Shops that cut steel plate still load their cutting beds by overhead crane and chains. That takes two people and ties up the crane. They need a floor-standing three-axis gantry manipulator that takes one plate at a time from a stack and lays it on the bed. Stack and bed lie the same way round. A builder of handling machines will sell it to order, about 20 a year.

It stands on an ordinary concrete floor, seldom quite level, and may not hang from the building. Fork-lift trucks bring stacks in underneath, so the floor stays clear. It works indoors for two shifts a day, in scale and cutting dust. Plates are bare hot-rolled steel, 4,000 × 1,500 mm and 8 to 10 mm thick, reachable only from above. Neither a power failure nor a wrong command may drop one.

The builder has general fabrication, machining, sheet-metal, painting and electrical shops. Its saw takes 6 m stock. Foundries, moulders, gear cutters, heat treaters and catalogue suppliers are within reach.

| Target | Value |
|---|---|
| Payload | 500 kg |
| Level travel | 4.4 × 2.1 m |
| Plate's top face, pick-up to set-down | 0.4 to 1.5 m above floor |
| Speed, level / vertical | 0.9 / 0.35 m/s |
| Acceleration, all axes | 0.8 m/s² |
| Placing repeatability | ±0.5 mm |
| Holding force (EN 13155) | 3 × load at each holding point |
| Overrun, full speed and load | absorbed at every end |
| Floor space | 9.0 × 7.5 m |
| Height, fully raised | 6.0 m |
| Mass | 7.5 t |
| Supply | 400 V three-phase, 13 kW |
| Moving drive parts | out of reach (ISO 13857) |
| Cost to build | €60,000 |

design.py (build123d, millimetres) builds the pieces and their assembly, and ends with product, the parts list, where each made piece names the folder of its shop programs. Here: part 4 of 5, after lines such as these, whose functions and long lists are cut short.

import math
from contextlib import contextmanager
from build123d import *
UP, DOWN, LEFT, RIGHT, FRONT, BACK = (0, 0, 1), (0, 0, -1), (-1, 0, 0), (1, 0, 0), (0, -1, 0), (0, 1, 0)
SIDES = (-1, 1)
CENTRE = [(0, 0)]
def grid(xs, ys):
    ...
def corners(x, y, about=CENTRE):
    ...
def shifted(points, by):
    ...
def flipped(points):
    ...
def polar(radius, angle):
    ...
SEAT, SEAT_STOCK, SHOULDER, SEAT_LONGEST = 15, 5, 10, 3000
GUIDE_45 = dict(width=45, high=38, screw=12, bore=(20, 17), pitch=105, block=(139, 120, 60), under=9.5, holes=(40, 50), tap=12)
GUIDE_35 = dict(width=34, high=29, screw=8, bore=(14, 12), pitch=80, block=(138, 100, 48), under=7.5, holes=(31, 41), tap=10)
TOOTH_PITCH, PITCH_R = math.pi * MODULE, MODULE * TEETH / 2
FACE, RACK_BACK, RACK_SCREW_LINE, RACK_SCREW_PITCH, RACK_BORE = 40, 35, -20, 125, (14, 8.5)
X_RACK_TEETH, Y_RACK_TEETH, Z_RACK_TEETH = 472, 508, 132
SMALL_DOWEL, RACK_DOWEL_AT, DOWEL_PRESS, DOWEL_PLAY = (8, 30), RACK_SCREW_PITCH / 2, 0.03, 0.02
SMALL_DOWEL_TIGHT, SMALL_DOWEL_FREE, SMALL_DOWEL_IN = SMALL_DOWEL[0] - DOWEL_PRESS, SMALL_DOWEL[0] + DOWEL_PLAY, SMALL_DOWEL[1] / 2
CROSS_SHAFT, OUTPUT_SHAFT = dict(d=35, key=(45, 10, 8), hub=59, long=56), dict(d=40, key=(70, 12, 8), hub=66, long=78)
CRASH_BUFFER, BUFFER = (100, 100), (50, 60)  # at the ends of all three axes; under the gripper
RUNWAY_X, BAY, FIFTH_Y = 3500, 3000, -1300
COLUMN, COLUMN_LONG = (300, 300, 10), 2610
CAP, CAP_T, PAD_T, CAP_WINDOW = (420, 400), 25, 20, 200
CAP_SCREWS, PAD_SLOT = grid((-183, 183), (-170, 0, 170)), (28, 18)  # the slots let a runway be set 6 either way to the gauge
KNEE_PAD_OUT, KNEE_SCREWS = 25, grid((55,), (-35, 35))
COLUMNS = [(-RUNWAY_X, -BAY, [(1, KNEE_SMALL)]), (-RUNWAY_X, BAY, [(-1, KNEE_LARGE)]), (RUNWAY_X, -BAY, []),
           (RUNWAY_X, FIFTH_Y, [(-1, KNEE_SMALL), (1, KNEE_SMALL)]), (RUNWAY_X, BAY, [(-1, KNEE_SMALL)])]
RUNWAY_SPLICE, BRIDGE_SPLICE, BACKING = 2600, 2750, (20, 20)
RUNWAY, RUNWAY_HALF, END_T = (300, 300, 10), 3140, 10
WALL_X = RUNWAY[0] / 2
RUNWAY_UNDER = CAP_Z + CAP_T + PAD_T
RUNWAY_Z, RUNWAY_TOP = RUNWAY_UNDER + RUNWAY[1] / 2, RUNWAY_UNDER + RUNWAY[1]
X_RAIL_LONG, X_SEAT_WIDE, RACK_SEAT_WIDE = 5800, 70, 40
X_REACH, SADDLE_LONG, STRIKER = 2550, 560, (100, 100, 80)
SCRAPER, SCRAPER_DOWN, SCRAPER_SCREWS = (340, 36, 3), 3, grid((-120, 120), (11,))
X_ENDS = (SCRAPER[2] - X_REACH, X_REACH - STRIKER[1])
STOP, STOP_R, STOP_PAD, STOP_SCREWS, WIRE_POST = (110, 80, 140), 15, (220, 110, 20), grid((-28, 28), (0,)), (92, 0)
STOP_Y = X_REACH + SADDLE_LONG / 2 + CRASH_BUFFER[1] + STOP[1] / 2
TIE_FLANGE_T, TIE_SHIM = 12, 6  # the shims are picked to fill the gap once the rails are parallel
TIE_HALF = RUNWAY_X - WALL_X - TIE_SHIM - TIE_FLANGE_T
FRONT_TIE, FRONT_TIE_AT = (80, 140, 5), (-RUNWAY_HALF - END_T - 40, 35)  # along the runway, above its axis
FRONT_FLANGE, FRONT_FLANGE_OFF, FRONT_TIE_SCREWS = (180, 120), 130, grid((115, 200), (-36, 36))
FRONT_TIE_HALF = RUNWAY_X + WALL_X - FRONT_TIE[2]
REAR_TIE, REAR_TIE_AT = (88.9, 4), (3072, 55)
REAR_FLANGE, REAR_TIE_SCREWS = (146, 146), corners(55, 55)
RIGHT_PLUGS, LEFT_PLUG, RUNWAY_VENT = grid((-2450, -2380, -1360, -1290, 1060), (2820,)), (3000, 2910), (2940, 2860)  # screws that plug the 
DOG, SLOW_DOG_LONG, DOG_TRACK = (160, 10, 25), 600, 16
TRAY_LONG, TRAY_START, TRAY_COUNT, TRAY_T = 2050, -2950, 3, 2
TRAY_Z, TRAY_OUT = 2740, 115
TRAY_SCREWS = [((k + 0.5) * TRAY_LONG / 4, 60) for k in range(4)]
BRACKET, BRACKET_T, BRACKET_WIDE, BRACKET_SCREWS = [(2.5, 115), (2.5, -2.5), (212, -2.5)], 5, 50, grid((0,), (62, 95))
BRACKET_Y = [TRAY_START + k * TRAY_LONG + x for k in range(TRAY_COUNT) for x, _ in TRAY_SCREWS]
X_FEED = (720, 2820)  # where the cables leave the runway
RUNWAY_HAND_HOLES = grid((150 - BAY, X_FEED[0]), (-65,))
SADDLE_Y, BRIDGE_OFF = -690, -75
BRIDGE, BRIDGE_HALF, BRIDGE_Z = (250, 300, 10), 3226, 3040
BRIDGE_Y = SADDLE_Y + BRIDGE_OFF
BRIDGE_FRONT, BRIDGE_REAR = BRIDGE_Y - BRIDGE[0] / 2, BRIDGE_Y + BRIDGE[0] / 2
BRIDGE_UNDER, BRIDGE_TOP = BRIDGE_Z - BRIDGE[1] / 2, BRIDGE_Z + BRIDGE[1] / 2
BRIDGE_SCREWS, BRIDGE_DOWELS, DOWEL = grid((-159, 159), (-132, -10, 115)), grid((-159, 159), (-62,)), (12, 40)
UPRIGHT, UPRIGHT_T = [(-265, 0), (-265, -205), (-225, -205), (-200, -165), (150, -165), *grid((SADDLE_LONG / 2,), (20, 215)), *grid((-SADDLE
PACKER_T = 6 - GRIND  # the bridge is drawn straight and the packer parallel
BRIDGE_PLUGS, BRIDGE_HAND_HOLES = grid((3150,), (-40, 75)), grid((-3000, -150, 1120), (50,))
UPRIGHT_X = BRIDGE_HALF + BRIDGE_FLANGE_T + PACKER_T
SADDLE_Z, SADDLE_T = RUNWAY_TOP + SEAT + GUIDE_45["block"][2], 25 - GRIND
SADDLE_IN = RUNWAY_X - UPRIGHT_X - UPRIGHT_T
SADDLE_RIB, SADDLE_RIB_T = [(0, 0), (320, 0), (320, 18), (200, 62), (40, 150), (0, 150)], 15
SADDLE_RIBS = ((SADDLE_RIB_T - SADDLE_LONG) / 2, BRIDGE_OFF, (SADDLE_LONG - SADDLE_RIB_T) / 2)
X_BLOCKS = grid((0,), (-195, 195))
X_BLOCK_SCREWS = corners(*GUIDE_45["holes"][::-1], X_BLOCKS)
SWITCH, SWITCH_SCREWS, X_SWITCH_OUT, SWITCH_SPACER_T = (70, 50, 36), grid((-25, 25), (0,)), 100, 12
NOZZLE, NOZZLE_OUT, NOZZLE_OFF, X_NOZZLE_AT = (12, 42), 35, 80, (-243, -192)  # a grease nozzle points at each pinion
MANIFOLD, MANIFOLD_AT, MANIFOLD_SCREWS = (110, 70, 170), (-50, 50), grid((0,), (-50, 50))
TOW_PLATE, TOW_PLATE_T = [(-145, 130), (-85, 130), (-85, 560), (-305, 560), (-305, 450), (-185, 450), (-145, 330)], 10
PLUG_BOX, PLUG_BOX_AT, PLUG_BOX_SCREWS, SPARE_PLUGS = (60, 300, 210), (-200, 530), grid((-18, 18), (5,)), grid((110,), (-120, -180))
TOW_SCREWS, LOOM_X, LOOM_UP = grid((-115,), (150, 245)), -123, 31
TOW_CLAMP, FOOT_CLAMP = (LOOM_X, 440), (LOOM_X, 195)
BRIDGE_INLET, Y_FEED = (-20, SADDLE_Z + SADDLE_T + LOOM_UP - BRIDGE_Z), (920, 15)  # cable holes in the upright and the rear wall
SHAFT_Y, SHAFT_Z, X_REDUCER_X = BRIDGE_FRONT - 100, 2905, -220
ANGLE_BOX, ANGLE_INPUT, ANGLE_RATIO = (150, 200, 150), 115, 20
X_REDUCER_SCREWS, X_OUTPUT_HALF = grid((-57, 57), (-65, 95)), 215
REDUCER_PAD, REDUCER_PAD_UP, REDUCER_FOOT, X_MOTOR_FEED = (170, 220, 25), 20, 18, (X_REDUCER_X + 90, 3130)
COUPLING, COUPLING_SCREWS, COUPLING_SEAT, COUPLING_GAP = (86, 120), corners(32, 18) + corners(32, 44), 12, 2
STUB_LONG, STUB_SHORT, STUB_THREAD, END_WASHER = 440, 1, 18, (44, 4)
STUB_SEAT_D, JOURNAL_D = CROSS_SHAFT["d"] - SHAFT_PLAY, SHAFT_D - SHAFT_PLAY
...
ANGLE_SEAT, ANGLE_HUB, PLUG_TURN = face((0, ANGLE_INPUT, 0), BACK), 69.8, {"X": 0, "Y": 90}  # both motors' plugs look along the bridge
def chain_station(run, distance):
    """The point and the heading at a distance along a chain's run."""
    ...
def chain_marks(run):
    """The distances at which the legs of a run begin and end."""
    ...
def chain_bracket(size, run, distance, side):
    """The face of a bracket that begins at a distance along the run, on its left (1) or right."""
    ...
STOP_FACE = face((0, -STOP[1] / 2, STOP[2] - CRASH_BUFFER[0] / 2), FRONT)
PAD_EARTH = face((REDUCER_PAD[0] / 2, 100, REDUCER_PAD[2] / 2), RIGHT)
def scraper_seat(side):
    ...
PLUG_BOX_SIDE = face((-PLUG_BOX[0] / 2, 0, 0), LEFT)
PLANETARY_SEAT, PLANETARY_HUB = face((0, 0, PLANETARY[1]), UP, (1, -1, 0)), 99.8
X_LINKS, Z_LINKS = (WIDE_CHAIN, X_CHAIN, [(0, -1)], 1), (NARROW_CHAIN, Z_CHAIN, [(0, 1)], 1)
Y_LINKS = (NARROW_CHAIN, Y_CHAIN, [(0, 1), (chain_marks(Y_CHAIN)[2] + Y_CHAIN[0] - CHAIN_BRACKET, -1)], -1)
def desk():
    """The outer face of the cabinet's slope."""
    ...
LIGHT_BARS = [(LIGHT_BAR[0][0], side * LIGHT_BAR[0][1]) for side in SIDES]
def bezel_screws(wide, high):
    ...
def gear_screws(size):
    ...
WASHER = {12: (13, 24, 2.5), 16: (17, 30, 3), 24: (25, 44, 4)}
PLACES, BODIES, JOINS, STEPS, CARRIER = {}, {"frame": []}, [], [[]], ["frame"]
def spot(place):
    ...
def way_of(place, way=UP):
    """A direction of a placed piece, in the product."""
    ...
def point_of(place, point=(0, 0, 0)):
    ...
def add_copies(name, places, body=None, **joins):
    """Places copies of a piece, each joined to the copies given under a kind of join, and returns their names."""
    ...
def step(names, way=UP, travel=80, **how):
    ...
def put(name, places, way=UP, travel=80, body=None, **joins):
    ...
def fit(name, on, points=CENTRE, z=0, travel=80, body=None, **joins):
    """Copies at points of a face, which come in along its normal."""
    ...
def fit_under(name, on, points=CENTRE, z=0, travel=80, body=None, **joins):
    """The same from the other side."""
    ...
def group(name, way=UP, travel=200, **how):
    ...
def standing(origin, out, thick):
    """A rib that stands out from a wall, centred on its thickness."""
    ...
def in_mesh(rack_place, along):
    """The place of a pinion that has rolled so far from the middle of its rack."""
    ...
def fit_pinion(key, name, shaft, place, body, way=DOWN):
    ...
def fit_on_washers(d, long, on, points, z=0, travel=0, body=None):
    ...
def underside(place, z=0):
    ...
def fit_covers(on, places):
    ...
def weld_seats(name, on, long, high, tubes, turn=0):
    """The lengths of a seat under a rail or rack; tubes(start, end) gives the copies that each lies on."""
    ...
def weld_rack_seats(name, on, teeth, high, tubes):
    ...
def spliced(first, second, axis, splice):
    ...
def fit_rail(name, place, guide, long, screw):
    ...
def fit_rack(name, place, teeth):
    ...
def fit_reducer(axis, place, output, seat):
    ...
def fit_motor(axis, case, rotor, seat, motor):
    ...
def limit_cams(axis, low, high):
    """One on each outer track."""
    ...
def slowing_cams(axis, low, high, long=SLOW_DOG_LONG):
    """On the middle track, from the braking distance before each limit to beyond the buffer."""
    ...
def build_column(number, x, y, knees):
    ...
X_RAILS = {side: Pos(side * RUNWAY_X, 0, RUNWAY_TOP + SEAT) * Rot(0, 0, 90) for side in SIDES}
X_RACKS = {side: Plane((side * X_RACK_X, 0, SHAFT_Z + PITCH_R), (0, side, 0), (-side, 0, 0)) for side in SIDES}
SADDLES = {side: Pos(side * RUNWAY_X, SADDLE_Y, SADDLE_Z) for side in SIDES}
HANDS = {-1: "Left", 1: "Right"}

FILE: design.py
def build_runway(side):
    x, hand = side * RUNWAY_X, HANDS[side]
    caps, stops = [(cx, y) for cx, y, _ in COLUMNS if cx == x], grid((x,), (-STOP_Y, STOP_Y))
    with group(f"{hand.lower()} runway"):
        front = put(f"{hand} front runway", Pos(x, 0, RUNWAY_Z))
        ring = fit("Runway backing ring", face((x, RUNWAY_SPLICE, RUNWAY_Z), BACK), z=-BACKING[1] / 2, weld=front)
        rear = put(f"{hand} rear runway", Pos(x, 0, RUNWAY_Z), BACK, weld=front + ring)
        tubes, wall = spliced(front, rear, 1, RUNWAY_SPLICE), face((x - WALL_X, 0, 0), LEFT)
        for end, tube, stop in zip(SIDES, (front, rear), stops):
            fit("Runway end", face((x, end * RUNWAY_HALF, RUNWAY_Z), (0, end, 0)), weld=tube)
            put("Runway pad", [Pos(x, y, RUNWAY_UNDER - PAD_T) for _, y in caps if y * end > 0], DOWN, weld=tube)
            fit("Stop pad", level(RUNWAY_TOP), [stop], weld=tube)
        weld_seats("X rail seat", X_RAILS[side], X_RAIL_LONG, SEAT, tubes)
        weld_rack_seats("X rack seat", X_RACKS[side], X_RACK_TEETH, SEAT, tubes)
        if side < 0:
            for name, cams in (("Switch cam", limit_cams), ("Slowing cam", slowing_cams)):
                fit(name, X_RAILS[side], shifted(cams("X", *X_ENDS), (0, X_SWITCH_OUT)), -SEAT, weld=front)
            fit_under("Riser grommet", level(RUNWAY_UNDER), [(x, -BAY)], snap=front)
            fit_covers(face((x + WALL_X, 0, RUNWAY_Z), RIGHT), RUNWAY_HAND_HOLES)
        fit("Grommet", wall, flipped([X_FEED if side < 0 else RUNWAY_VENT]), snap=front if side < 0 else rear)
        fit("Cap screw M10x12", wall, flipped([LEFT_PLUG] if side < 0 else RIGHT_PLUGS))
        fit_rail("X rail", X_RAILS[side], GUIDE_45, X_RAIL_LONG, "Cap screw M12x35")
        fit_rack("X rack", X_RACKS[side], X_RACK_TEETH)
        put("Large guide block", [X_RAILS[side] * Pos(SADDLE_Y + y, 0) for _, y in X_BLOCKS], FRONT, 3000, "bridge")
        for stop in stops:
            place = Pos(*stop, RUNWAY_TOP + STOP_PAD[2]) * Rot(0, 0, 180 * (stop[1] < 0))
            fit("End stop", place)
            fit_on_washers(16, 160, place, STOP_SCREWS, STOP[2])
            fit("Cap screw M10x40", level(RUNWAY_TOP), shifted([WIRE_POST], stop), 40)
            fit("Crash buffer", place * spot(STOP_FACE))
    fit_on_washers(16, 45, level(RUNWAY_UNDER), [p for cap in caps for p in shifted(CAP_SCREWS, cap)])
    for pad in PLACES["Knee pad"]:
        if pad.position.X == x:
            step(add_copies("Cap screw M10x25", [pad * Pos(*at) * Rot(180, 0, 0) for at in KNEE_SCREWS]), path=[[0, 0, -60], [-side * 400, 0, 0]])


def build_ties():
    for name, half, (y, z), screws, way in (("Front tie", FRONT_TIE_HALF, FRONT_TIE_AT, FRONT_TIE_SCREWS, FRONT), ("Rear tie", TIE_HALF, REAR_TIE_AT, REAR_TIE_SCREWS, BACK)):
        middle = face((0, y, RUNWAY_Z + z), RIGHT)
        with group(name.lower(), way, 300):
            left = fit(name, middle, z=-half)
            right = fit(name, middle, weld=left)
            put(f"{name} flange", middle.offset(-TIE_HALF - TIE_FLANGE_T), LEFT, weld=left)
            fit(f"{name} flange", middle, z=TIE_HALF, weld=right)
            if way == FRONT:
                for side, tube in zip(SIDES, (left, right)):
                    fit("Front tie end", face((side * half, y, RUNWAY_Z + z), (side, 0, 0)), weld=tube)
        put(f"{name} shim", [middle.offset(side * (RUNWAY_X - WALL_X - TIE_SHIM / 2) - TIE_SHIM / 2) for side in SIDES], travel=300)
        for side in SIDES:
            step(add_copies("Cap screw M10x30", [spot(middle) * Pos(*at, side * TIE_HALF) * Rot(180 * (side > 0), 0, 0) for at in screws]), path=[[-side * 80, 0, 0], [0, 0, -400]])


def build_tray():
    wall = Pos(-RUNWAY_X - WALL_X, 0, TRAY_Z) * Rot(0, 0, 90)
    trays = [(TRAY_START + k * TRAY_LONG, TRAY_OUT) for k in range(TRAY_COUNT)]
    put("Tray bracket", [wall * Pos(y, 0) for y in BRACKET_Y], LEFT)
    fit("Cap screw M8x16", face(wall.position, LEFT), [(-y, z) for y in BRACKET_Y for _, z in BRACKET_SCREWS], BRACKET_T)
    fit("Chain tray", wall, trays)
    fit("Button screw M5x8", wall, [p for tray in trays for p in shifted(TRAY_SCREWS, tray)], TRAY_T)


TOP_RAIL = Pos(0, RAM_Y + TOP_RAIL_V, BRIDGE_TOP + SEAT)
LOW_RAIL = spot(face((0, BRIDGE_REAR + LOW_SEAT[1], LOW_RAIL_Z), BACK, RIGHT))
Y_RACK = Pos(0, RAM_Y + Y_PINION[1] - PITCH_R, BRIDGE_TOP + SEAT)
PUMP = face((PUMP_X, BRIDGE_Y + PUMP_OFF, BRIDGE_UNDER), DOWN)
X_SWITCH = SADDLES[-1] * spot(face((-X_SWITCH_OUT, 0, -SWITCH_SPACER_T), DOWN, BACK))
PLUG_BOX_PLACE = SADDLES[-1] * Pos(*PLUG_BOX_AT, -TOW_PLATE_T)


def fit_from_behind(name, place, path, screws, long, wall):
    """A small unit slides in under a plate, and is screwed from the plate's open side."""
    step(add_copies(name, place), path=path)
    fit_under(f"Cap screw M5x{long}", place, screws, -wall)


def build_saddle(side):
    foot, out, end = SADDLES[side], (side, 0, 0), face((side * UPRIGHT_X, BRIDGE_Y, BRIDGE_Z), (side, 0, 0))
    fit("Bridge packer", end, z=-PACKER_T)
    with group(f"{HANDS[side].lower()} saddle", out, 60):
        upright = put("Saddle upright", face((side * (UPRIGHT_X + UPRIGHT_T / 2) - UPRIGHT_T / 2, SADDLE_Y, BRIDGE_Z), RIGHT))
        sole = put(f"{HANDS[side]} saddle foot", foot, out, weld=upright)
        ribs = put("Saddle rib", [foot * standing((-side * SADDLE_IN, y, SADDLE_T), out, SADDLE_RIB_T) for y in SADDLE_RIBS], travel=180, weld=upright + sole)
        put("Striker", foot * Pos(0, (SADDLE_LONG + STRIKER[1]) / 2), BACK, weld=sole + ribs[-1:])
        fit("Rail scraper", foot * spot(scraper_seat(side)))
        fit("Cap screw M6x12", foot * spot(scraper_seat(side)), SCRAPER_SCREWS, SCRAPER[2])
        if side < 0:
            fit("Saddle grommet", face((-UPRIGHT_X - UPRIGHT_T, SADDLE_Y, BRIDGE_Z), out), flipped([BRIDGE_INLET]), snap=upright)
            put("Tow plate", foot * Pos(0, 0, -TOW_PLATE_T), DOWN)
            fit("Cap screw M8x35", foot, TOW_SCREWS, SADDLE_T)
            put("Loom clamp", [foot * Pos(*TOW_CLAMP), foot * Pos(*FOOT_CLAMP, SADDLE_T)])
            put("Plug box", PLUG_BOX_PLACE, DOWN)
            fit("Cap screw M6x20", PLUG_BOX_PLACE, PLUG_BOX_SCREWS, TOW_PLATE_T)
            fit("Spare plug", PLUG_BOX_PLACE * spot(PLUG_BOX_SIDE), SPARE_PLUGS)
    fit("Cap screw M16x50", end, BRIDGE_SCREWS, UPRIGHT_T)


def build_bridge():
    front, rear = face((0, BRIDGE_FRONT, BRIDGE_Z), FRONT), face((0, BRIDGE_REAR, BRIDGE_Z), BACK)
    with group("bridge", UP, 400):
        left = put("Left bridge tube", Pos(0, BRIDGE_Y, BRIDGE_Z))
        ring = fit("Bridge backing ring", face((BRIDGE_SPLICE, BRIDGE_Y, BRIDGE_Z), RIGHT), z=-BACKING[1] / 2, weld=left)
        right = put("Right bridge tube", Pos(0, BRIDGE_Y, BRIDGE_Z), RIGHT, weld=left + ring)
        tubes, ends = spliced(left, right, 0, BRIDGE_SPLICE), {side: face((side * BRIDGE_HALF, BRIDGE_Y, BRIDGE_Z), (side, 0, 0)) for side in SIDES}
        for side, tube in zip(SIDES, (left, right)):
            fit("Bridge flange", ends[side], weld=tube)
            put("Y stop lug", standing((side * (Y_REACH + APRON_HALF + BUFFER_PAD[2] + CRASH_BUFFER[1] + Y_LUG_T / 2), BRIDGE_REAR, BRIDGE_UNDER), BACK, Y_LUG_T), DOWN, weld=left)
        for x, way in HANGERS:
            put("Shaft hanger", face((x - HANGER_T * (way > 0), SHAFT_Y, SHAFT_Z), RIGHT), FRONT, weld=tubes([x]))
        weld_seats("Top rail seat", TOP_RAIL, TOP_RAIL_LONG, SEAT, tubes)
        weld_rack_seats("Y rack seat", Y_RACK, Y_RACK_TEETH, SEAT, tubes)
        weld_seats("Low rail seat", LOW_RAIL, LOW_RAIL_LONG, LOW_SEAT[1], tubes)
        put("Chain shelf", Pos(SHELF_X, BRIDGE_REAR + SHELF[1] / 2, SHELF_Z), BACK, weld=left)
        for name, cams in (("Switch cam", limit_cams), ("Slowing cam", slowing_cams)):
            fit(name, level(BRIDGE_TOP), shifted(cams("Y", -Y_REACH, Y_REACH), (Y_SWITCH[0], RAM_Y + Y_SWITCH[1])), weld=left)
        fit("Reducer pad", face((X_REDUCER_X, BRIDGE_FRONT, SHAFT_Z), FRONT), weld=left)
        fit("Pump plate", PUMP, weld=left)
        fit("Grommet", rear, flipped([Y_FEED]), snap=left)
        fit("Pump grommet", PUMP, [(PUMP_FEED - PUMP_X, 0)], snap=left)
        fit("Grommet", front, shifted([X_MOTOR_FEED], (0, -BRIDGE_Z)), snap=left)
        fit_covers(rear, flipped(BRIDGE_HAND_HOLES))
        fit("Cap screw M10x12", front, BRIDGE_PLUGS + flipped(BRIDGE_PLUGS))  # they plug the threads for the lifting lugs
        fit_rail("Top rail", TOP_RAIL, GUIDE_35, TOP_RAIL_LONG, "Cap screw M8x30")
        fit("Rail clamp", TOP_RAIL, rail_clamps(TOP_RAIL_LONG))
        fit_rail("Low rail", LOW_RAIL, GUIDE_35, LOW_RAIL_LONG, "Cap screw M8x30")
        fit_rack("Y rack", Y_RACK, Y_RACK_TEETH)
        put("Guide block", [TOP_RAIL * Pos(RAM_X + u, 0) for u, _ in Y_BLOCKS], LEFT, 3450, "carriage")
        step(add_copies("Guide block", [LOW_RAIL * Pos(RAM_X + u, 0) for u, _ in LOW_BLOCKS], "carriage"), path=[[2200, 0, 0], [0, 200, 0]])
        for number, side in enumerate(SIDES, 1):
            for name, place in zip(("Dowel 12x40", "Diamond pin"), BRIDGE_DOWELS):
                fit(name, ends[side], [place], press=[f"Bridge flange-{number}"])
            build_saddle(side)
    for side in SIDES:
        fit("Cap screw M12x40", SADDLES[side], X_BLOCK_SCREWS, SADDLE_T)
    put("Switch spacer", X_SWITCH * Pos(0, 0, -SWITCH_SPACER_T), LEFT, 150)
    fit_from_behind("Position switch", X_SWITCH, [[-150, 0, 0]], SWITCH_SCREWS, 45, SWITCH_SPACER_T + SADDLE_T)
    manifold = SADDLES[1] * Pos(*MANIFOLD_AT, SADDLE_T)
    fit("Grease manifold", manifold, travel=200)
    fit("Cap screw M8x20", manifold, MANIFOLD_SCREWS, 8)
    fit("Lubricator", manifold, z=MANIFOLD[2])


RAM_AXIS = Pos(RAM_X, RAM_Y, 0)
X_BOX, Y_BOX, Z_BOX = spot(face((X_REDUCER_X, SHAFT_Y, SHAFT_Z), RIGHT)), RAM_AXIS * Pos(*Y_PINION, Y_REDUCER_Z), RAM_AXIS * spot(face((Z_REDUCER_U, 0, Z_PINION_Z), RIGHT))
INPUTS = {"X": X_BOX * spot(ANGLE_SEAT) * Rot(0, 0, PLUG_TURN["X"]), "Y": Y_BOX * spot(ANGLE_SEAT) * Rot(0, 0, PLUG_TURN["Y"]), "Z": Z_BOX * spot(PLANETARY_SEAT)}
MOTORS = INPUTS | {"Z": Z_BOX * Pos(0, 0, PLANETARY[1] + ADAPTER_T)}
BRIDGE_EARTH = spot(face((X_REDUCER_X, BRIDGE_FRONT, SHAFT_Z), FRONT)) * spot(PAD_EARTH)


def fit_bearings(start, end, way):
    """Slides the bearings that lie between two x over a shaft's end, the farthest first."""
    for x, looks in sorted((hanger for hanger in HANGERS if start < hanger[0] < end), reverse=way == LEFT):
        seat = spot(face((x, SHAFT_Y, SHAFT_Z), (looks, 0, 0)))
        ring = seat * Rot(0, 0, 90)
        step(add_copies("Bearing housing", seat) + add_copies("Bearing ring", ring, "X pinion"), way, STUB_LONG)
        fit("Set screw M8x8", ring * spot(face((-JOURNAL_D / 2, 0, BEARING_GRUB), LEFT)), z=8, travel=40, body="X pinion")


def build_x_drive():
    shaft = "X pinion"
    fit_reducer("X", X_BOX, X_BOX, INPUTS["X"])
    fit("Cap screw M6x8", BRIDGE_EARTH)
    fit("Cap screw M10x35", face((X_REDUCER_X, BRIDGE_FRONT, SHAFT_Z), FRONT), X_REDUCER_SCREWS, REDUCER_PAD[2] + REDUCER_FOOT, 200)
    fit_motor("X", "Servo motor", "Servo rotor", MOTORS["X"], SMALL_MOTOR)
    for side in SIDES:
        mesh = in_mesh(X_RACKS[side], side * SHAFT_Y)
        with group(f"{HANDS[side].lower()} pinion shaft", DOWN, 500):
            put("Pinion stub", mesh, body=shaft)
            fit_bearings(*sorted((side * END_COUPLING_X, side * X_RACK_X)), (-side, 0, 0))
            fit_pinion("Key", "Pinion", CROSS_SHAFT, mesh, shaft)
            fit_under("End washer", mesh, body=shaft)
            fit_under("Button screw M8x20", mesh, z=-END_WASHER[1], body=shaft)
        post = Vector(side * (UPRIGHT_X + UPRIGHT_T), SADDLE_Y + X_NOZZLE_AT[0], BRIDGE_Z + X_NOZZLE_AT[1])
        step(add_copies("Grease nozzle", Plane(post, (0, SHAFT_Y - post.Y, SHAFT_Z - post.Z), (side, 0, 0))), path=[[side * 12, 0, 0], [0, 0, -60], [-side * 300, 0, 0]])
    for name, span in zip(("Left", "Middle", "Right"), SHAFT_SPANS):
        with group(f"{name.lower()} cross shaft", DOWN, 500):
            put(f"{name} shaft tube", face((span[0], SHAFT_Y, SHAFT_Z), RIGHT), body=shaft)
            fit_bearings(*span, RIGHT)
    for seat in PLACES["Bearing housing"]:  # the play in these holes sets the backlash of the X pinions
        for name, z in (("Washer M16", BEARING_FLANGE_T), ("Hex bolt M16x40", BEARING_FLANGE_T + WASHER[16][2])):
            step(add_copies(name, [seat * Pos(*at, z) for at in BEARING_SCREWS]), path=[way_of(seat, (0, 0, 50)), [0, 0, -200]])
    row_of_shafts = ["Pinion stub-1", "Left shaft tube-1", "X reducer output-1", "Middle shaft tube-1", "Right shaft tube-1", "Pinion stub-2"]
    for k, x in enumerate(COUPLINGS):
        middle, name = spot(face((x, SHAFT_Y, SHAFT_Z), RIGHT)), "End coupling" if abs(x) == END_COUPLING_X else "Coupling"
        put(f"{name} shell", middle, body=shaft, clamp=row_of_shafts[k:k + 2])
        put(f"{name} cap", middle * Rot(0, 0, 180), DOWN, body=shaft)
        fit("Cap screw M8x30", face((x, SHAFT_Y, SHAFT_Z), DOWN, BACK), COUPLING_SCREWS, COUPLING_SEAT, body=shaft)
    fit("Grease pump", PUMP, z=PUMP_PLATE[2])
    fit("Cap screw M8x16", PUMP, PUMP_SCREWS, PUMP_PLATE[2] + 8)


DECK_FACE = RAM_AXIS * Pos(0, 0, DECK_TOP)
Y_SWITCH_PLACE = RAM_AXIS * spot(face((*Y_SWITCH, DECK_Z), DOWN))
Z_SWITCH_PLACE = RAM_AXIS * spot(face((0, BACK_V, CARRIAGE_UNDER + Z_SWITCH_Z), FRONT, DOWN))
Z_RAILS = [RAM_AXIS * spot(face((side * Z_RAIL_U, RAM[1] / 2 + SEAT, CARRIAGE_UNDER + sum(Z_BLOCK_Z) / 2 + Z_SHIFT), BACK, UP)) for side in SIDES]
Z_RACK = RAM_AXIS * spot(face((RAM[0] / 2 + Z_RACK_SEAT, PITCH_R, Z_PINION_Z + Z_SHIFT), RIGHT, UP))
PEDESTAL_PLACE = RAM_AXIS * Pos(*PEDESTAL_AT, PEDESTAL_Z)
HUB = PEDESTAL_PLACE * spot(face((IO_AT[0], PEDESTAL[1] / 2, IO_AT[1]), BACK))

def build_carriage():
    apron_place = RAM_AXIS * spot(face((0, APRON_V, CARRIAGE_UNDER), FRONT))
    with group("carriage", (0, 0.6, 0.8), 500):
        deck = put("Carriage deck", RAM_AXIS * Pos(0, 0, DECK_Z))
        apron = put("Carriage apron", apron_place, DOWN, weld=deck)
        left, right = (put(name, RAM_AXIS * spot(face((u, 0, CARRIAGE_UNDER), RIGHT)), BACK, 320, weld=deck + apron) for name, u in (("Left cheek", CHEEK_U[0] - CHEEK_T), ("Right cheek", CHEEK_U[1])))
        put("Pin boss", RAM_AXIS * spot(face((CHEEK_U[0], 0, LOCK_Z), RIGHT)), BACK, 220, weld=left)
        fit("Mesh ledge", Z_BOX, [(0, -(MESH_PLATE[1] + LEDGE_HIGH) / 2)], -MESH_PLATE[2], weld=right)
        put("Chain hook", RAM_AXIS * standing((*Y_CHAIN_END, DECK_Z), RIGHT, HOOK_T), DOWN, weld=deck)
        pads = [apron_place * spot(face((side * APRON_HALF, Y_BUFFER_UP, PLATE_T / 2), (side, 0, 0))) for side in SIDES]
        for pad in pads:
            fit("Buffer pad", pad, weld=apron)
        for pad in pads:
            fit("Crash buffer", pad, z=BUFFER_PAD[2])
        fit("Deck grommet", DECK_FACE, [Y_SWITCH_HOLE], snap=deck)
        fit("Cap screw M6x8", DECK_FACE, [DECK_EARTH])
        fit("Lead clip", DECK_FACE, [DECK_CLIP])
        fit_from_behind("Grease distributor", underside(RAM_AXIS * Pos(*DISTRIBUTOR_AT), DECK_Z), [[0, 0, -40], [0, -300, 0]], DISTRIBUTOR_SCREWS, 35, DECK_T)
        fit("Grease nozzle", RAM_AXIS * spot(face((Y_PINION[0] + NOZZLE_OFF, Y_PINION[1], DECK_Z), DOWN, LEFT)))
        step(add_copies("Grease nozzle", RAM_AXIS * spot(face((CHEEK_U[1], 0, Z_PINION_Z + NOZZLE_OFF), LEFT, DOWN))), path=[[-30, 0, 0], [0, 300, 0]])
        for name, place, cheek in zip(("Small diamond pin", "Dowel 8x30"), flipped(BACK_DOWELS), (left, right)):
            fit(name, RAM_AXIS * spot(face((0, BACK_V, CARRIAGE_UNDER), BACK)), [place], -SMALL_DOWEL_IN, press=cheek)
    fit("Cap screw M10x40", DECK_FACE, corners(*GUIDE_35["holes"], shifted(Y_BLOCKS, (0, TOP_RAIL_V))))
    fit_under("Cap screw M10x35", apron_place, APRON_SCREWS)
    fit_from_behind("Position switch", Y_SWITCH_PLACE, [[-260, 0, 0], [0, 0, 200]], SWITCH_SCREWS, 35, DECK_T)


def build_ram():
    rear = RAM_AXIS * spot(face((0, RAM[1] / 2, CARRIAGE_UNDER), BACK))
    box = RAM_AXIS * Pos(0, FOOT_BOX_V, RAM_Z + FOOT_BOX[1] / 2)
    with group("ram", BACK, 500):
        tube = fit("Ram", RAM_AXIS, z=RAM_Z)
        put("Ram flange", RAM_AXIS * Pos(0, 0, FLANGE_Z), DOWN, weld=tube)
        fit("Ram cap", RAM_AXIS, z=RAM_TOP, weld=tube)
        put("Z rail seat", [place * Pos(0, 0, -SEAT) for place in Z_RAILS], BACK, weld=tube)
        weld_rack_seats("Z rack seat", Z_RACK, Z_RACK_TEETH, Z_RACK_SEAT, lambda *_: tube)
        reach = BUFFER_PAD[2] + CRASH_BUFFER[1]
        put("Z stop lug", [RAM_AXIS * Pos(0, RAM[1] / 2, CARRIAGE_UNDER + z) for z in (-Z_UP - reach - Z_LUG[2], BACK_HIGH + Z_DOWN + reach)], BACK, weld=tube)
        stroke = (Z_SWITCH_Z - Z_UP, Z_SWITCH_Z + Z_DOWN)
        fit("Ram cam", rear * Rot(0, 0, 90), limit_cams("Z", *stroke) + slowing_cams("Z", *stroke, DOG[0]), weld=tube)
        foot = put("Foot box", box, FRONT, weld=tube)
        for side in SIDES:
            fit("Foot box end", box * spot(face((side * FOOT_BOX_LONG / 2, 0, 0), (side, 0, 0))), weld=foot)
        fit("Small grommet", box, grid(FOOT_BOX_HOLES, (FOOT_BOX_IN,)), FOOT_BOX[1] / 2, snap=foot)  # these two are squeezed in under the duct after painting
        duct = fit("Cable duct", RAM_AXIS * spot(face((DUCT_U, -RAM[1] / 2, DUCT_Z), FRONT, UP)), weld=tube)
        put("Chain lug", RAM_AXIS * spot(face((RAM[0] / 2, Z_CHAIN_REAR + NARROW_CHAIN[1] / 2 + 2 + CHAIN_LUG[2], Z_CHAIN_TAIL), FRONT)), RIGHT, weld=tube)
        fit_under("Small grommet", box, grid(FOOT_BOX_HOLES, (FOOT_BOX_OUT,)), -FOOT_BOX[1] / 2, snap=foot)
        fit("Edge trim", RAM_AXIS * spot(face((DUCT_U + DUCT[-1][0] + SHEET_T / 2, -RAM[1] / 2, DUCT_INLET), RIGHT, UP)), glue=duct)
        for place in Z_RAILS:
            fit_rail("Z rail", place, GUIDE_35, Z_RAIL_LONG, "Cap screw M8x30")
        fit("Small diamond pin", Z_RACK * Pos(RACK_DOWEL_AT, RACK_SCREW_LINE) * Rot(0, 0, 90), z=-SMALL_DOWEL_IN, press=["Z rack seat-1"])
        fit_rack("Z rack", Z_RACK, Z_RACK_TEETH)
        put("Guide block", [place * Pos(z - sum(Z_BLOCK_Z) / 2 - Z_SHIFT, 0) for place in Z_RAILS for z in Z_BLOCK_Z], UP, 2100, "carriage")
        fit("Cap screw M10x16", RAM_AXIS, RAM_EYES, RAM_TOP + RAM_CAP_T)  # they plug the threads for the lifting eyes


def fit_z_buffer(edge):
    fit("Z buffer pad", edge)
    fit("Cap screw M10x35", edge, Z_PAD_SCREWS, BUFFER_PAD[2])
    fit("Crash buffer", edge, [Z_BUFFER_AT], BUFFER_PAD[2])


def close_carriage():
    back = RAM_AXIS * spot(face((0, BACK_V + PLATE_T, CARRIAGE_UNDER), FRONT))
    with group("carriage back", BACK):
        put("Carriage back", back)
        fit_z_buffer(back * spot(face((0, 0, PLATE_T / 2), FRONT)))
        put("Lead clip", [back * Pos(*at, PLATE_T) * Rot(0, 0, turn) for at, turn in zip(BACK_CLIPS, (90, 0))], FRONT)
    fit_under("Cap screw M10x35", back, BACK_SCREWS + Z_BLOCK_SCREWS, travel=120)
    fit_from_behind("Position switch", Z_SWITCH_PLACE, [[0, 0, 320], [0, 300, 0]], SWITCH_SCREWS, 30, PLATE_T)
    fit_z_buffer(back * spot(face((0, BACK_HIGH, PLATE_T / 2), BACK)))
    drives = (("Y", Y_BOX, -ANGLE_BOX[2] / 2, in_mesh(Y_RACK, RAM_X + Y_PINION[0]), ("Servo motor", "Servo rotor"), SMALL_MOTOR),
              ("Z", Z_BOX, 0, in_mesh(Z_RACK, -Z_SHIFT), ("Brake motor", "Brake motor rotor"), LARGE_MOTOR))
    for axis, box, foot, mesh, parts, motor in drives:
        fit("Mesh plate", box, z=foot - MESH_PLATE[2])
        fit_on_washers(12, 40, box, MESH_SCREWS, foot)
        with group(f"{axis} reducer", way_of(box)):
            fit_reducer(axis, box, mesh * Pos(0, 0, (box.position - mesh.position).length), INPUTS[axis])
            place, way = (mesh * Pos(0, 0, FACE) * Rot(180, 0, 0), UP) if axis == "Z" else (mesh, DOWN)  # the hoist's pinion has its teeth next to the bearing
            fit_pinion("Reducer key", "Reducer pinion", OUTPUT_SHAFT, place, f"{axis} pinion", way)
        fit("Cap screw M10x35", box, REDUCER_SCREWS, foot + REDUCER_FOOT, 200)
        if motor is LARGE_MOTOR:
            fit("Motor adapter", box, z=PLANETARY[1])
            fit("Cap screw M8x25", box, ADAPTER_SCREWS, PLANETARY[1] + ADAPTER_SEAT)
        fit_motor(axis, *parts, MOTORS[axis], motor)
    fit("Lubricator", DECK_FACE, [LUBRICATOR_AT])
    fit("Service pin", DECK_FACE, [PIN_AT], travel=100)  # parked; it is screwed into the left cheek, through boss and ram, before the Z motor comes off
    with group("chain pedestal"):
        foot = fit("Pedestal foot", PEDESTAL_PLACE, z=-PEDESTAL_FOOT_T)
        tube = fit("Pedestal", PEDESTAL_PLACE, weld=foot)
        fit("Pedestal lid", PEDESTAL_PLACE, z=PEDESTAL_HIGH, weld=tube)
        guide = RAM_AXIS * spot(face((Z_CHAIN_END[0], PEDESTAL_AT[1] - PEDESTAL[1] / 2 + PEDESTAL[2], PEDESTAL_Z + CHAIN_GUIDE_UP), BACK, UP))
        with group("chain guide"):
            fit("Clinch nut M6", guide, CHAIN_GUIDE_SCREWS, SHEET_T, press=put("Chain guide", guide))
        fit_under("Button screw M6x12", guide, CHAIN_GUIDE_SCREWS, -PEDESTAL[2])
        fit("Pedestal grommet", PEDESTAL_PLACE * spot(face((Z_CHAIN_END[0] - PEDESTAL_AT[0], PEDESTAL[1] / 2, PEDESTAL_INLET), BACK)), snap=tube)
        fit("Sensor hub", HUB)
        fit("Cap screw M5x16", HUB, IO_SCREWS, 10)
    fit("Cap screw M8x20", PEDESTAL_PLACE, PEDESTAL_SCREWS)
    with group("tow arm"):
        arm = DECK_FACE * Pos(TOW_ARM_U, Y_CHAIN_END[1])
        fit("Arm grommet", arm * spot(face((0, TOW_ARM[3][0] + SHEET_T / 2, 0), BACK)), flipped([ARM_WINDOW_AT]), snap=put("Tow arm", arm))
    fit("Cap screw M6x12", arm, TOW_ARM_SCREWS, SHEET_T)


CHAINS = {"X": (spot(Plane((X_CHAIN_END[0] - RUNWAY_X, SADDLE_Y + X_CHAIN_END[1], X_CHAIN_Z), FRONT, LEFT)), X_CHAIN, "bridge"),
          "Y": (RAM_AXIS * spot(face((*Y_CHAIN_END, Y_CHAIN_Z), FRONT)), Y_CHAIN, "carriage"),
          "Z": (RAM_AXIS * spot(Plane(Z_CHAIN_END, UP, RIGHT)), Z_CHAIN, "carriage")}


def lay_chains():
    for axis, (size, run, towed, _), walls in (("X", X_LINKS, [TOW_PLATE_T]), ("Y", Y_LINKS, [SHEET_T, HOOK_TONGUE]), ("Z", Z_LINKS, [SHEET_T])):
        place, _, body = CHAINS[axis]
        step(add_copies(f"{axis} chain", place, body), in_place="threaded")  # it is unrolled into its place
        for bracket, wall in zip(towed, walls):
            seat = place * spot(chain_bracket(size, run, *bracket))
            screws = add_copies("Button screw M6x10" if wall == SHEET_T else "Cap screw M6x16", [seat * Pos(*at, wall) for at in CHAIN_SCREWS], body)
            step(screws, path=[way_of(seat, (0, 0, 40)), way_of(place, (0, 0, -300 if axis == "Y" else 300))])


BEAM, TOOL_FRAME, MAGNETS = RAM_AXIS * Pos(0, 0, SPINE_TOP), RAM_AXIS * Pos(0, 0, TOOL_Z), RAM_AXIS * Pos(0, 0, MAGNET_Z)
SPINES = {side: BEAM * Rot(0, 0, 180 * (side < 0)) * Pos(0, -SPINE_V, -SPINE[1] / 2) for side in SIDES}
SET_DOWN_PLACES = {side: underside(spine, -SPINE[1] / 2) * Pos(SET_DOWN_U, 0) for side, spine in SPINES.items()}
FLOAT_STOPS = {}  # for each magnet, the two copies that meet when it hangs, and the two that meet when it is pushed right up
JUNCTION_PLACE = RAM_AXIS * spot(face((0, JUNCTION_V, TOOL_TOP + JUNCTION[1] / 2), FRONT))
BOARD_PLACE = JUNCTION_PLACE * Pos(0, BOARD_UP, BOSS_HIGH)
SENSORS = [BEAM * Pos(u, -BEAM_WIDE / 2 - SENSOR_OFF, -SENSOR_DOWN) for u in sorted(side * u for side in SIDES for u in SENSOR_U)]


def build_tool_frame():
    with group("tool frame", DOWN):
        floor = put("Tool floor", TOOL_FRAME)
        webs = put("Tool web", [TOOL_FRAME * spot(face((side * TOOL_WEB_U, 0, TOOL_FLOOR_T), (side, 0, 0))) for side in SIDES], weld=floor)
        deck = fit("Tool deck", TOOL_FRAME, z=HUMP[0] - TOOL_DECK[1], weld=webs)
        ends = [fit("Tool end", TOOL_FRAME * spot(face((side * (TOOL[0] / 2 - TOOL_END_T), 0, 0), (side, 0, 0))), weld=floor)[0] for side in SIDES]
        for side in SIDES:
            fit("Tool cheek", TOOL_FRAME * spot(face((0, side * (TOOL[1] / 2 - TOOL_T), 0), (0, side, 0))), weld=floor + deck + ends)
        fit("Tool post", TOOL_FRAME, UPPER_POSTS, HUMP[0])
        fit_on_washers(16, 45, underside(TOOL_FRAME, HUMP[0] - TOOL_DECK[1]), UPPER_POSTS, travel=200)
        fit_under("Tool post", TOOL_FRAME, LOWER_POSTS)
        fit_on_washers(16, 35, TOOL_FRAME, LOWER_POSTS, TOOL_FLOOR_T, 200)
        fit_under("Buffer", TOOL_FRAME, TOOL_FEET)  # the tool lies on these in its parking stand
        fit("Pulse unit", TOOL_FRAME, grid((-PULSE_U, PULSE_U), (0,)), TOOL_FLOOR_T, 160)
        fit("Cap screw M8x16", TOOL_FRAME, [p for side in SIDES for p in shifted(PULSE_SCREWS, (side * PULSE_U, 0))], TOOL_FLOOR_T + 6)
        fit("Eye bolt", TOOL_FRAME, corners((TOOL[0] - TOOL_END_T) / 2, EYE_V), TOOL[2])
        for cheek in PLACES["Tool cheek"]:
            fit("Pilot lamp", cheek, LAMPS, TOOL_T)
        fit("Beacon", TOOL_FRAME, [BEACON_AT], HUMP[0])
        fit("Cap screw M6x8", TOOL_FRAME, [TOOL_EARTH], TOOL_FLOOR_T, 160)
        with group("junction box"):
            box = put("Junction box", JUNCTION_PLACE)
            fit_under("Entry grommet", JUNCTION_PLACE, [(0, JUNCTION_OUTLET)], snap=box)
            fit("Box grommet", TOOL_FRAME, grid(FOOT_BOX_HOLES, (FOOT_BOX_V + FOOT_BOX_OUT,)), HUMP[0] + JUNCTION[1], snap=box)
        fit("Cap screw M6x16", TOOL_FRAME, shifted(JUNCTION_SCREWS, (0, JUNCTION_V)), HUMP[0] + 5)
        fit("Tool board", BOARD_PLACE, travel=90)
        fit("Cap screw M3x8", BOARD_PLACE, BOARD_SCREWS, BOARD[2])
        fit("Junction lid", JUNCTION_PLACE, z=JUNCTION[2])
        fit("Cap screw M4x16", JUNCTION_PLACE, LID_SCREWS, JUNCTION[2] + LID_T)
    fit_on_washers(16, 40, RAM_AXIS, UPPER_POSTS, RAM_Z)


def build_plunger(side):
    tip, body = RAM_AXIS * Pos(side * TIP_U, 0, 0), f"{HANDS[side].lower()} plunger"
    put("Plunger bush", tip * Pos(0, 0, TIP_Z - BUSH_FLANGE[1]), DOWN)
    fit_under("Cap screw M8x25", tip, BUSH_SCREWS, TIP_Z - BUSH_FLANGE[1])
    with group(body, DOWN):
        fit("Plunger", tip, z=POT_TOP, body=body)
        step(add_copies("Ball stud", tip * Pos(0, 0, POT_TOP), body) + add_copies("Pot magnet", tip * Pos(0, 0, POT_TOP), f"{HANDS[side].lower()} pot"), DOWN)
        fit("Plunger spring", tip, z=POT_TOP, travel=170, body=body)
    fit("Plunger washer", tip, z=POT_TOP + PLUNGER_LONG, body=body)
    fit("Button screw M8x16", tip, z=POT_TOP + PLUNGER_LONG + PLUNGER_WASHER[1], body=body)


def hang_magnets():
    posts = put("Magnet post", [BEAM * Pos(u, v, -HANGER_LONG) * Rot(0, 0, 180 * (v > 0)) for u, v in MAGNET_POSTS], DOWN, 150)
    fit("Cap screw M16x40", BEAM, MAGNET_POSTS, CENTRE_PLATE[2])
    bodies = {side: f"{HANDS[side].lower()} magnet" for side in SIDES}
    with group("magnets", DOWN):
        centre = put("Centre magnet", MAGNETS, body="centre magnet")
        put("Tie bar", [MAGNETS * Pos(0, side * POST_V, TIE_BAR_UP) for side in SIDES], RIGHT, 400)
        outer = {side: put("Lifting magnet", MAGNETS * Rot(0, 0, 180 * (side < 0)) * Pos(MAGNET_U, 0), (side, 0, 0), body=body) for side, body in bodies.items()}
    for side, post in zip(SIDES, posts[::2]):
        feet, places = underside(BEAM, -HANGER_LONG), [(u, v) for u, v in MAGNET_POSTS if u * side > 0]
        fit("Float sleeve", feet, places, travel=140)
        FLOAT_STOPS[bodies[side]] = (outer[side] + fit_on_washers(16, 65, feet, places, SLEEVE_LONG, 160)[:1], outer[side] + [post])
    fit("Float sleeve", BEAM, TOWER_SCREWS, -FLOAT, body="centre magnet")
    washers = fit_on_washers(16, 65, BEAM, TOWER_SCREWS, CENTRE_PLATE[2], body="centre magnet")
    FLOAT_STOPS["centre magnet"] = (washers[:1] + ["Centre plate-1"], centre + ["Centre plate-1"])
    for side, body in (bodies | {0: "centre magnet"}).items():
        fit_under("Pole shoe", MAGNETS, shifted(SHOES, (side * MAGNET_U, 0)), body=body)


def build_beam():
    with group("magnet beam", DOWN):
        spines = put("Spine", list(SPINES.values()))
        put("Tip plate", [RAM_AXIS * Pos(side * TIP_U, 0, TIP_Z) for side in SIDES], DOWN, weld=spines)
        fit("Centre plate", BEAM, weld=spines)
        for side in SIDES:
            fit_under("Buffer", SPINES[side], BEAM_FEET, -SPINE[1] / 2)  # the beam lies on these when it is taken off
            fit("Set down sensor", SET_DOWN_PLACES[side])
            fit("Cap screw M5x16", SET_DOWN_PLACES[side], SET_DOWN_SCREWS, SET_DOWN[2] / 2)
        hang_magnets()
        for side in SIDES:
            put("Stay", [BEAM * Pos(u, v, -STAY_LONG) for u, v in STAYS if v * side > 0], (0, side, 0))
        fit("Cap screw M12x200", BEAM, STAYS, CENTRE_PLATE[2], 220)
        for side in SIDES:
            guard, half = MAGNETS * spot(face((0, side * (POST_V + MAGNET_POST / 2), MAGNET[2] + POST_LONG / 2), (0, side, 0))), BEAM * Rot(0, 0, 180 * (side < 0))
            fit("Guard bar", guard)
            fit("Cap screw M6x16", guard, GUARD_SCREWS, GUARD_BAR[2])
            build_plunger(side)
            fit("Inner wing", half, travel=150)
            with group(f"{HANDS[side].lower()} wing"):
                cover = put("Outer wing", half)
                nuts = [BEAM * spot(face((side * u + x, SHEET_T - BEAM_WIDE / 2, -SENSOR_DOWN), BACK)) for u in SENSOR_U for x, _ in SENSOR_SCREWS]
                step(add_copies("Clinch nut M5", nuts, press=cover), path=[[0, 30, 0], [0, 0, -100]])
                fit("Wing end", half * spot(face((BEAM_HALF - SHEET_T, 0, SHEET_T - BEAM_HIGH / 2), RIGHT)), weld=cover)
        knobs, screws = ([side * u for side in SIDES for u in places] for places in (WING_KNOBS, WING_SCREWS))
        fit("Knob", BEAM, grid(knobs, (SPINE_V,)), SHEET_T)
        fit("Button screw M6x10", BEAM, grid(knobs, (-SPINE_V,)) + grid(screws, (-SPINE_V, SPINE_V)), SHEET_T)
        put("Plate sensor", SENSORS, FRONT)
        put("Button screw M5x10", [sensor * spot(face((x, SENSOR_OFF - 4, 0), FRONT)) for sensor in SENSORS for x, _ in SENSOR_SCREWS], FRONT)
    fit_on_washers(16, 40, underside(BEAM), LOWER_POSTS)


CABINET = Pos(-RUNWAY_X - COLUMN[0] / 2, *CABINET_AT) * Rot(0, 0, 90)
DESK, PANEL_FACE = CABINET * spot(desk()), CABINET * spot(face((CABINET_WIDE / 2, CABINET_T + PANEL_OFF + PANEL[2], PANEL_MID), BACK))
ISOLATOR_PLACE = CABINET * spot(face((-CABINET_T, *ISOLATOR_AT), LEFT))
FAN_PLACE, VENT_PLACE, RESISTOR_PLACE = (CABINET * spot(face((CABINET_WIDE + CABINET_T, *at), RIGHT)) for at in (FAN_AT, VENT_AT, RESISTOR_AT))
DOOR_PLACE = CABINET * spot(face((CABINET_WIDE / 2, CABINET_DEEP + DOOR_GAP, DOOR_MID), BACK))
DOOR_RIBS = [DOOR_PLACE * Rot(0, 0, 90 * k) * standing((0, DOOR_RIB_AT if k % 2 else DOOR_RIB[0] / 2 + DOOR_RIB[2], -DOOR_RIB[1] / 2), RIGHT, DOOR_RIB[2]) for k in range(4)]
HINGES = [CABINET * Pos((CABINET_WIDE + DOOR[0]) / 2 + HINGE_R + 0.5, CABINET_DEEP + HINGE_R, DOOR_MID + z) for z in DOOR_HINGES]
JAMB = CABINET * spot(face((JAMB_CLIP_AT[0], CABINET_DEEP - CABINET_T, JAMB_CLIP_AT[1]), FRONT))
JAMB_CLIP = JAMB * Pos(0, 0, CLIP_BOSS[1]) * Rot(0, 0, 90 - JAMB_CLIP_RISE)
LOCKS = {name: DOOR_PLACE * Pos(*at, DOOR[2]) for name, at in zip(("lower lock", "upper lock"), DOOR_LOCKS)}
# The units in each wall's cut-outs: name, face, places and bezel
PANEL_UNITS = {"Cabinet front": [("Touch screen", DESK, [SCREEN[0]], SCREEN[1]), ("Key panel", DESK, [KEY_PANEL[0]], KEY_PANEL[1]), ("Light bar", DESK, LIGHT_BARS, LIGHT_BAR[1])],
               "Cabinet near side": [("Isolator", ISOLATOR_PLACE, CENTRE, ISOLATOR)],
               "Cabinet far side": [("Filter fan", FAN_PLACE, CENTRE, FAN), ("Outlet filter", VENT_PLACE, CENTRE, FAN), ("Braking resistor", RESISTOR_PLACE, CENTRE, RESISTOR)]}


def unit_screws(places, size):
    return [p for place in places for p in shifted(bezel_screws(*size), place)]


def weld_wall(name, place, way, to):
    with group(name.lower(), way, 350):
        sheet = put(name, place, weld=to)
        for _, on, places, size in PANEL_UNITS[name]:
            fit_under("Clinch nut M4", on, unit_screws(places, size), -CABINET_T, press=sheet)
    return sheet

def build_cabinet():
    wall = CABINET * spot(face((0, 0, 0), BACK))
    fit("Grommet", wall, flipped([CABINET_OUTLET]), snap=["Cabinet column-1"])
    with group("cabinet", LEFT, 300):
        back = put("Cabinet back", CABINET)
        fit("Panel boss", PANEL_FACE, PANEL_SCREWS, -PANEL_OFF - PANEL[2], weld=back)
        fit("Cabinet stay", wall, grid((0,), STAY_HEIGHTS), CABINET_T, weld=back)
        front = weld_wall("Cabinet front", CABINET, LEFT, back)
        fit("Clip boss", JAMB, weld=front)
        weld_wall("Cabinet near side", CABINET * spot(Plane.YZ.offset(-CABINET_T)), FRONT, back + front)
        weld_wall("Cabinet far side", CABINET * spot(Plane.YZ.offset(CABINET_WIDE)), BACK, back + front)
        put("Hinge pin leaf", HINGES, LEFT, weld=front)
    for name, points, z in (("Cap screw M10x20", CABINET_SCREWS, CABINET_T + CABINET_STAY[2]), ("Cap screw M10x12", [FRAME_EARTH], CABINET_T)):
        for x, y in points:
            through_door = [way_of(CABINET, move) for move in ((0, 60, 0), (CABINET_WIDE / 2 - x, 0, DOOR_MID - y), (0, CABINET_DEEP, 0))]
            step(add_copies(name, wall * Pos(-x, y, z)), path=through_door)
    step(add_copies("Lead clip", JAMB_CLIP), path=[way_of(CABINET, move) for move in ((0, -40, 0), (-80, 0, 0), (0, CABINET_DEEP, 0))])
    fit_under("Mains gland", CABINET, [MAINS_AT])
    fit("Gland nut", CABINET, [MAINS_AT], CABINET_T)
    with group("switchgear", LEFT, 400):
        fit("Mounting panel", PANEL_FACE, z=-PANEL[2])
        fit("Din rail", PANEL_FACE, DIN_RAILS)
        fit("Button screw M5x6", PANEL_FACE, [p for place in DIN_RAILS for p in shifted(DIN_SCREWS, place)], 1)
        for name, ((x, y), _) in RAIL_GEAR.items():
            number = min(range(len(DIN_RAILS)), key=lambda k: math.dist(DIN_RAILS[k], (x, y))) + 1
            fit(name, PANEL_FACE, [(x, y), (x + CONTACTOR_STEP, y)] if name == "Contactor" else [(x, y)], snap=[f"Din rail-{number}"])
        for name, (place, _) in SCREWED_GEAR.items():
            fit(name, PANEL_FACE, [place], travel=220)
        fit("Button screw M5x8", PANEL_FACE, [p for place, size in SCREWED_GEAR.values() for p in shifted(gear_screws(size), place)], 3)
        fit("Earth bar", PANEL_FACE, [EARTH_BAR_AT])
        fit("Button screw M5x10", PANEL_FACE, shifted(EARTH_BAR_SCREWS, EARTH_BAR_AT), EARTH_BAR[2])
    fit("Cap screw M8x16", PANEL_FACE, PANEL_SCREWS)
    with group("door", turn={"at": point_of(HINGES[0]), "axis": DOWN, "angle": 90}, path=[[0, 0, 40], [-200, 0, 0]]):
        door = put("Cabinet door", DOOR_PLACE, body="door")
        put("Door rib", DOOR_RIBS, RIGHT, body="door", weld=door)
        put("Hinge eye leaf", HINGES, LEFT, body="door", weld=door)
        fit_under("Door gasket", DOOR_PLACE, body="door", glue=door)
        step(add_copies("Button screw M5x6", DOOR_RIBS[1] * Pos(0, 0, DOOR_RIB[2]), "door"), path=[way_of(DOOR_RIBS[1], (0, 0, 40)), [80, 0, 0]])
    for name, lock in LOCKS.items():
        through_desk = [way_of(CABINET, move) for move in ((0, -73, 0), (417, 0, 0), (0, 0, 1100))]  # the fitter puts these on with the door open
        step(add_copies("Lock housing", lock, "door") + add_copies("Lock cam", lock, name), LEFT)
        step(add_copies("Lock nut", lock * Pos(0, 0, -DOOR[2] - 5), "door"), path=through_desk)
        step(add_copies("Lock tongue", lock, name), path=through_desk)
        step(add_copies("Button screw M5x8", lock * Pos(0, 0, -LOCK_DEEP - 3) * Rot(180, 0, 0), name), path=through_desk)
    fit("Stop button", DESK, [STOP_BUTTON_AT])
    fit_under("Button nut", DESK, [STOP_BUTTON_AT], -CABINET_T, 60)
    for units in PANEL_UNITS.values():
        for name, on, places, size in units:
            fit(name, on, places)
            fit("Button screw M4x10", on, unit_screws(places, size), BEZEL_T)


def build():
    for number, column in enumerate(COLUMNS, 1):
        build_column(number, *column)
    for side in SIDES:
        build_runway(side)
    for body, stages in (("frame", (build_ties, build_tray, build_cabinet)), ("bridge", (build_bridge, build_x_drive)), ("carriage", (build_carriage,)),
                         ("ram", (build_ram,)), ("carriage", (close_carriage, lay_chains)), ("ram", (build_tool_frame, build_beam))):
        CARRIER.append(body)
        for stage in stages:
            stage()


# ================================================================ Cables

POWER, FEEDBACK, SIGNAL, WIRE, EARTH, GREASE = "black rubber", "#1d2a20 rubber", "dark grey rubber", "blue plastic", "#8fb21e plastic", "clear"
# The cables that leave the cabinet: diameter, finish, place across a chain, and radius and angle in a round bundle
LOOM = {"X power": (10, POWER, 36, 13.5, 315), "X encoder": (7, FEEDBACK, -35, 13.5, 180), "X switch": (5, SIGNAL, -43, 13.5, 225),
        "Y power": (10, POWER, 5.5, 13.5, 135), "Y encoder": (7, FEEDBACK, -4, 13.5, 270), "Z power": (12, POWER, -15, 0, 0), "Z encoder": (7, FEEDBACK, -26, 13.5, 90),
        "bus": (7, SIGNAL, 15, 13.5, 0), "magnets": (10, POWER, 24.5, 13.5, 45), "pump": (5, SIGNAL, 45, 18.3, 204)}


def via(body, place, *points):
    """Points of a cable, each (point, heading) in a placed piece's coordinates."""
    return [[body, point_of(place, point), way_of(place, Vector(way).normalized())] for point, way in points]


def routed(body, place, *points, bend=14):
    """Points of a cable or line that runs straight from corner to corner."""
    points = [Vector(point) for point in points]
    ways = [(b - a).normalized() for a, b in zip(points, points[1:])]
    bends = [end for corner, a, b in zip(points[1:], ways, ways[1:]) for end in ((corner - a * bend, a), (corner + b * bend, b))]
    return via(body, place, (points[0], ways[0]), *bends, (points[-1], ways[-1]))


def cable(d, finish, *stretches):
    return {"d": d, "finish": finish, "through": [p for stretch in stretches for p in stretch]}


def bundled(name, body, *points):
    """The cable's own line in a round bundle through (point, heading, side)."""
    a, b = polar(LOOM[name][3], math.radians(LOOM[name][4]))
    return via(body, Pos(), *[(Vector(point) + Vector(side) * a + Vector(way).cross(Vector(side)) * b, way) for point, way, side in points])


def abreast(name, body, place, *points):
    return via(body, place, *[(Vector(point) + Vector(side) * LOOM[name][2], way) for point, way, side in points])


def through_chain(axis, across, backward):
    place, run, body = CHAINS[axis]
    marks = chain_marks(run)
    marks = sorted(marks + [(a + b) / 2 for leg, a, b in zip(run, marks, marks[1:]) if isinstance(leg, tuple)], reverse=backward)
    return via(body, place, *[(point + Vector(0, 0, across), Vector(RIGHT).rotate(Axis.Z, heading + 180 * backward)) for point, heading in (chain_station(run, mark) for mark in marks)])


def terminal(name, x=0, end=1, out=True, z=0.5, copy=0):
    """A terminal on top of (1) or under (-1) a cabinet unit, with the wire leaving or arriving."""
    (px, py), (_, high, deep) = (SCREWED_GEAR | RAIL_GEAR)[name]
    return via("frame", PANEL_FACE, ((px + x + copy * CONTACTOR_STEP, py + end * high / 2, z * deep), (0, end if out else -end, 0)))


def on_saddle(name, *points):
    return bundled(name, "bridge", *[(point_of(SADDLES[-1], point), way, side) for point, way, side in points])


def to_plug_box(name):
    """From the cabinet up the column, along the runway, through the X chain and down into the plug box."""
    x, (wall, y, z) = -RUNWAY_X, point_of(CABINET, (CABINET_OUTLET[0], 0, CABINET_OUTLET[1]))
    return (bundled(name, "frame", ((wall - 110, y, z - 100), UP, BACK), ((wall - 15, y, z), RIGHT, BACK), ((wall + 40, y, z), RIGHT, BACK), ((x, -BAY, z + 120), UP, BACK),
                    ((x, -BAY, RUNWAY_UNDER + 20), UP, BACK), ((x, 100 - BAY, X_FEED[1]), BACK, DOWN), ((x, X_FEED[0] - 120, X_FEED[1]), BACK, DOWN),
                    ((wall + 30, *X_FEED), LEFT, DOWN), ((wall - 10, *X_FEED), LEFT, DOWN), ((x + X_CHAIN_END[0], X_FEED[0] - 90, X_FEED[1] - 25), (0, -1, -0.3), DOWN))
            + through_chain("X", LOOM[name][2], True) + on_saddle(name, ((-205, 604, -TOW_PLATE_T), DOWN, BACK)))


def loom(name, start, *onward):
    """The two cables of one circuit: from its unit in the cabinet to the plug box, and on from there."""
    return cable(*LOOM[name][:2], start, to_plug_box(name)), cable(*LOOM[name][:2], *onward)


def to_bridge(name):
    """From the plug box through the clips on the tow plate and the saddle, and through the upright into the bridge."""
    up, y = SADDLE_T + LOOM_UP, BRIDGE_INLET[0]
    points = [((LOOM_X, 520, LOOM_UP), FRONT), ((LOOM_X, TOW_CLAMP[1] - 15, LOOM_UP), FRONT), ((LOOM_X, SADDLE_LONG / 2, up), FRONT),
              ((LOOM_X, y + 90, up), FRONT), ((LOOM_X + 90, y, up), RIGHT), ((SADDLE_IN + 80, y, up), RIGHT)]
    return on_saddle(name, ((-205, 657, -TOW_PLATE_T), UP, LEFT), ((-150, 640, 50), Vector(1, -0.6, 0).normalized(), UP), *[(point, way, UP) for point, way in points])


def to_carriage(name):
    """On along the bridge, through the Y chain and out of the tow arm."""
    x, z = Y_FEED[0], BRIDGE_Z + Y_FEED[1]
    return (to_bridge(name) + bundled(name, "bridge", ((x - 100, BRIDGE_Y, z), RIGHT, BACK), ((x, BRIDGE_REAR - 25, z), BACK, LEFT), ((x, BRIDGE_REAR, z), BACK, LEFT),
                                      ((x - 50, RAM_Y + Y_CHAIN_END[1], z), LEFT, FRONT))
            + through_chain("Y", LOOM[name][2], True) + abreast(name, "carriage", DECK_FACE, ((505, -140, 54), BACK, LEFT)))


def plug(axis, motor, kind, body):
    z, out = motor["long"] - PLUG_BACK[kind], motor["frame"] / 2 + PLUG[1]
    return via(body, MOTORS[axis], ((0, out + (40 if axis == "X" else 12), z), FRONT), ((0, out, z), FRONT))


def motor_cables():
    feed, z = X_MOTOR_FEED
    for kind, x in (("power", 20), ("encoder", -20)):
        start = {axis: terminal(f"{axis} servo drive", x) for axis in "XYZ"}
        out = bundled(f"X {kind}", "bridge", ((feed - 110, BRIDGE_Y, z), RIGHT, BACK), ((feed, BRIDGE_FRONT + 20, z), FRONT, RIGHT), ((feed, BRIDGE_FRONT - 3, z), FRONT, RIGHT))
        yield from loom(f"X {kind}", start["X"], to_bridge(f"X {kind}"), out, via("bridge", Pos(feed, BRIDGE_FRONT, z), ((66, -66, 15 - 0.7 * x), FRONT)), plug("X", SMALL_MOTOR, kind, "bridge"))
        yield from loom(f"Y {kind}", start["Y"], to_carriage(f"Y {kind}"), plug("Y", SMALL_MOTOR, kind, "carriage"))
        yield from loom(f"Z {kind}", start["Z"], to_carriage(f"Z {kind}"), via("carriage", DECK_FACE, ((600, x / 2 - 50, 45), (1, 0.4, -0.2))), plug("Z", LARGE_MOTOR, kind, "carriage"))


def from_controller(z):
    """From the controller up between two drives."""
    off = z * RAIL_GEAR["Motion controller"][1][2]
    return terminal("Motion controller", -23, z=z) + via("frame", PANEL_FACE, ((65, 80, off), BACK), ((65, 330, off), BACK))


def to_tool(across, u):
    """Into the pedestal, through the Z chain, down the duct and through the foot box into the junction box."""
    x, v, duct = Z_CHAIN_END[0] + across, FOOT_BOX_V + FOOT_BOX_OUT, FOOT_BOX_V + FOOT_BOX_IN
    return (via("carriage", RAM_AXIS, ((x, PEDESTAL_AT[1] + 85, PEDESTAL_Z + PEDESTAL_INLET), FRONT), ((x, PEDESTAL_AT[1] + 20, PEDESTAL_Z + PEDESTAL_INLET), FRONT), ((x, Z_CHAIN_END[1], PEDESTAL_Z + 120), UP))
            + through_chain("Z", across, False)
            + via("ram", RAM_AXIS, ((x, Z_CHAIN_REAR, Z_CHAIN_TAIL - 15), DOWN), ((125, -107, DUCT_INLET - across), LEFT), ((100, -107, DUCT_INLET - across), LEFT),
                  ((u, duct + 2, DUCT_INLET - 70), DOWN), ((u, duct, DUCT_Z - 12), DOWN), ((u, v, RAM_Z + 9), DOWN), ((u, v, FLANGE_Z - 15), DOWN)))
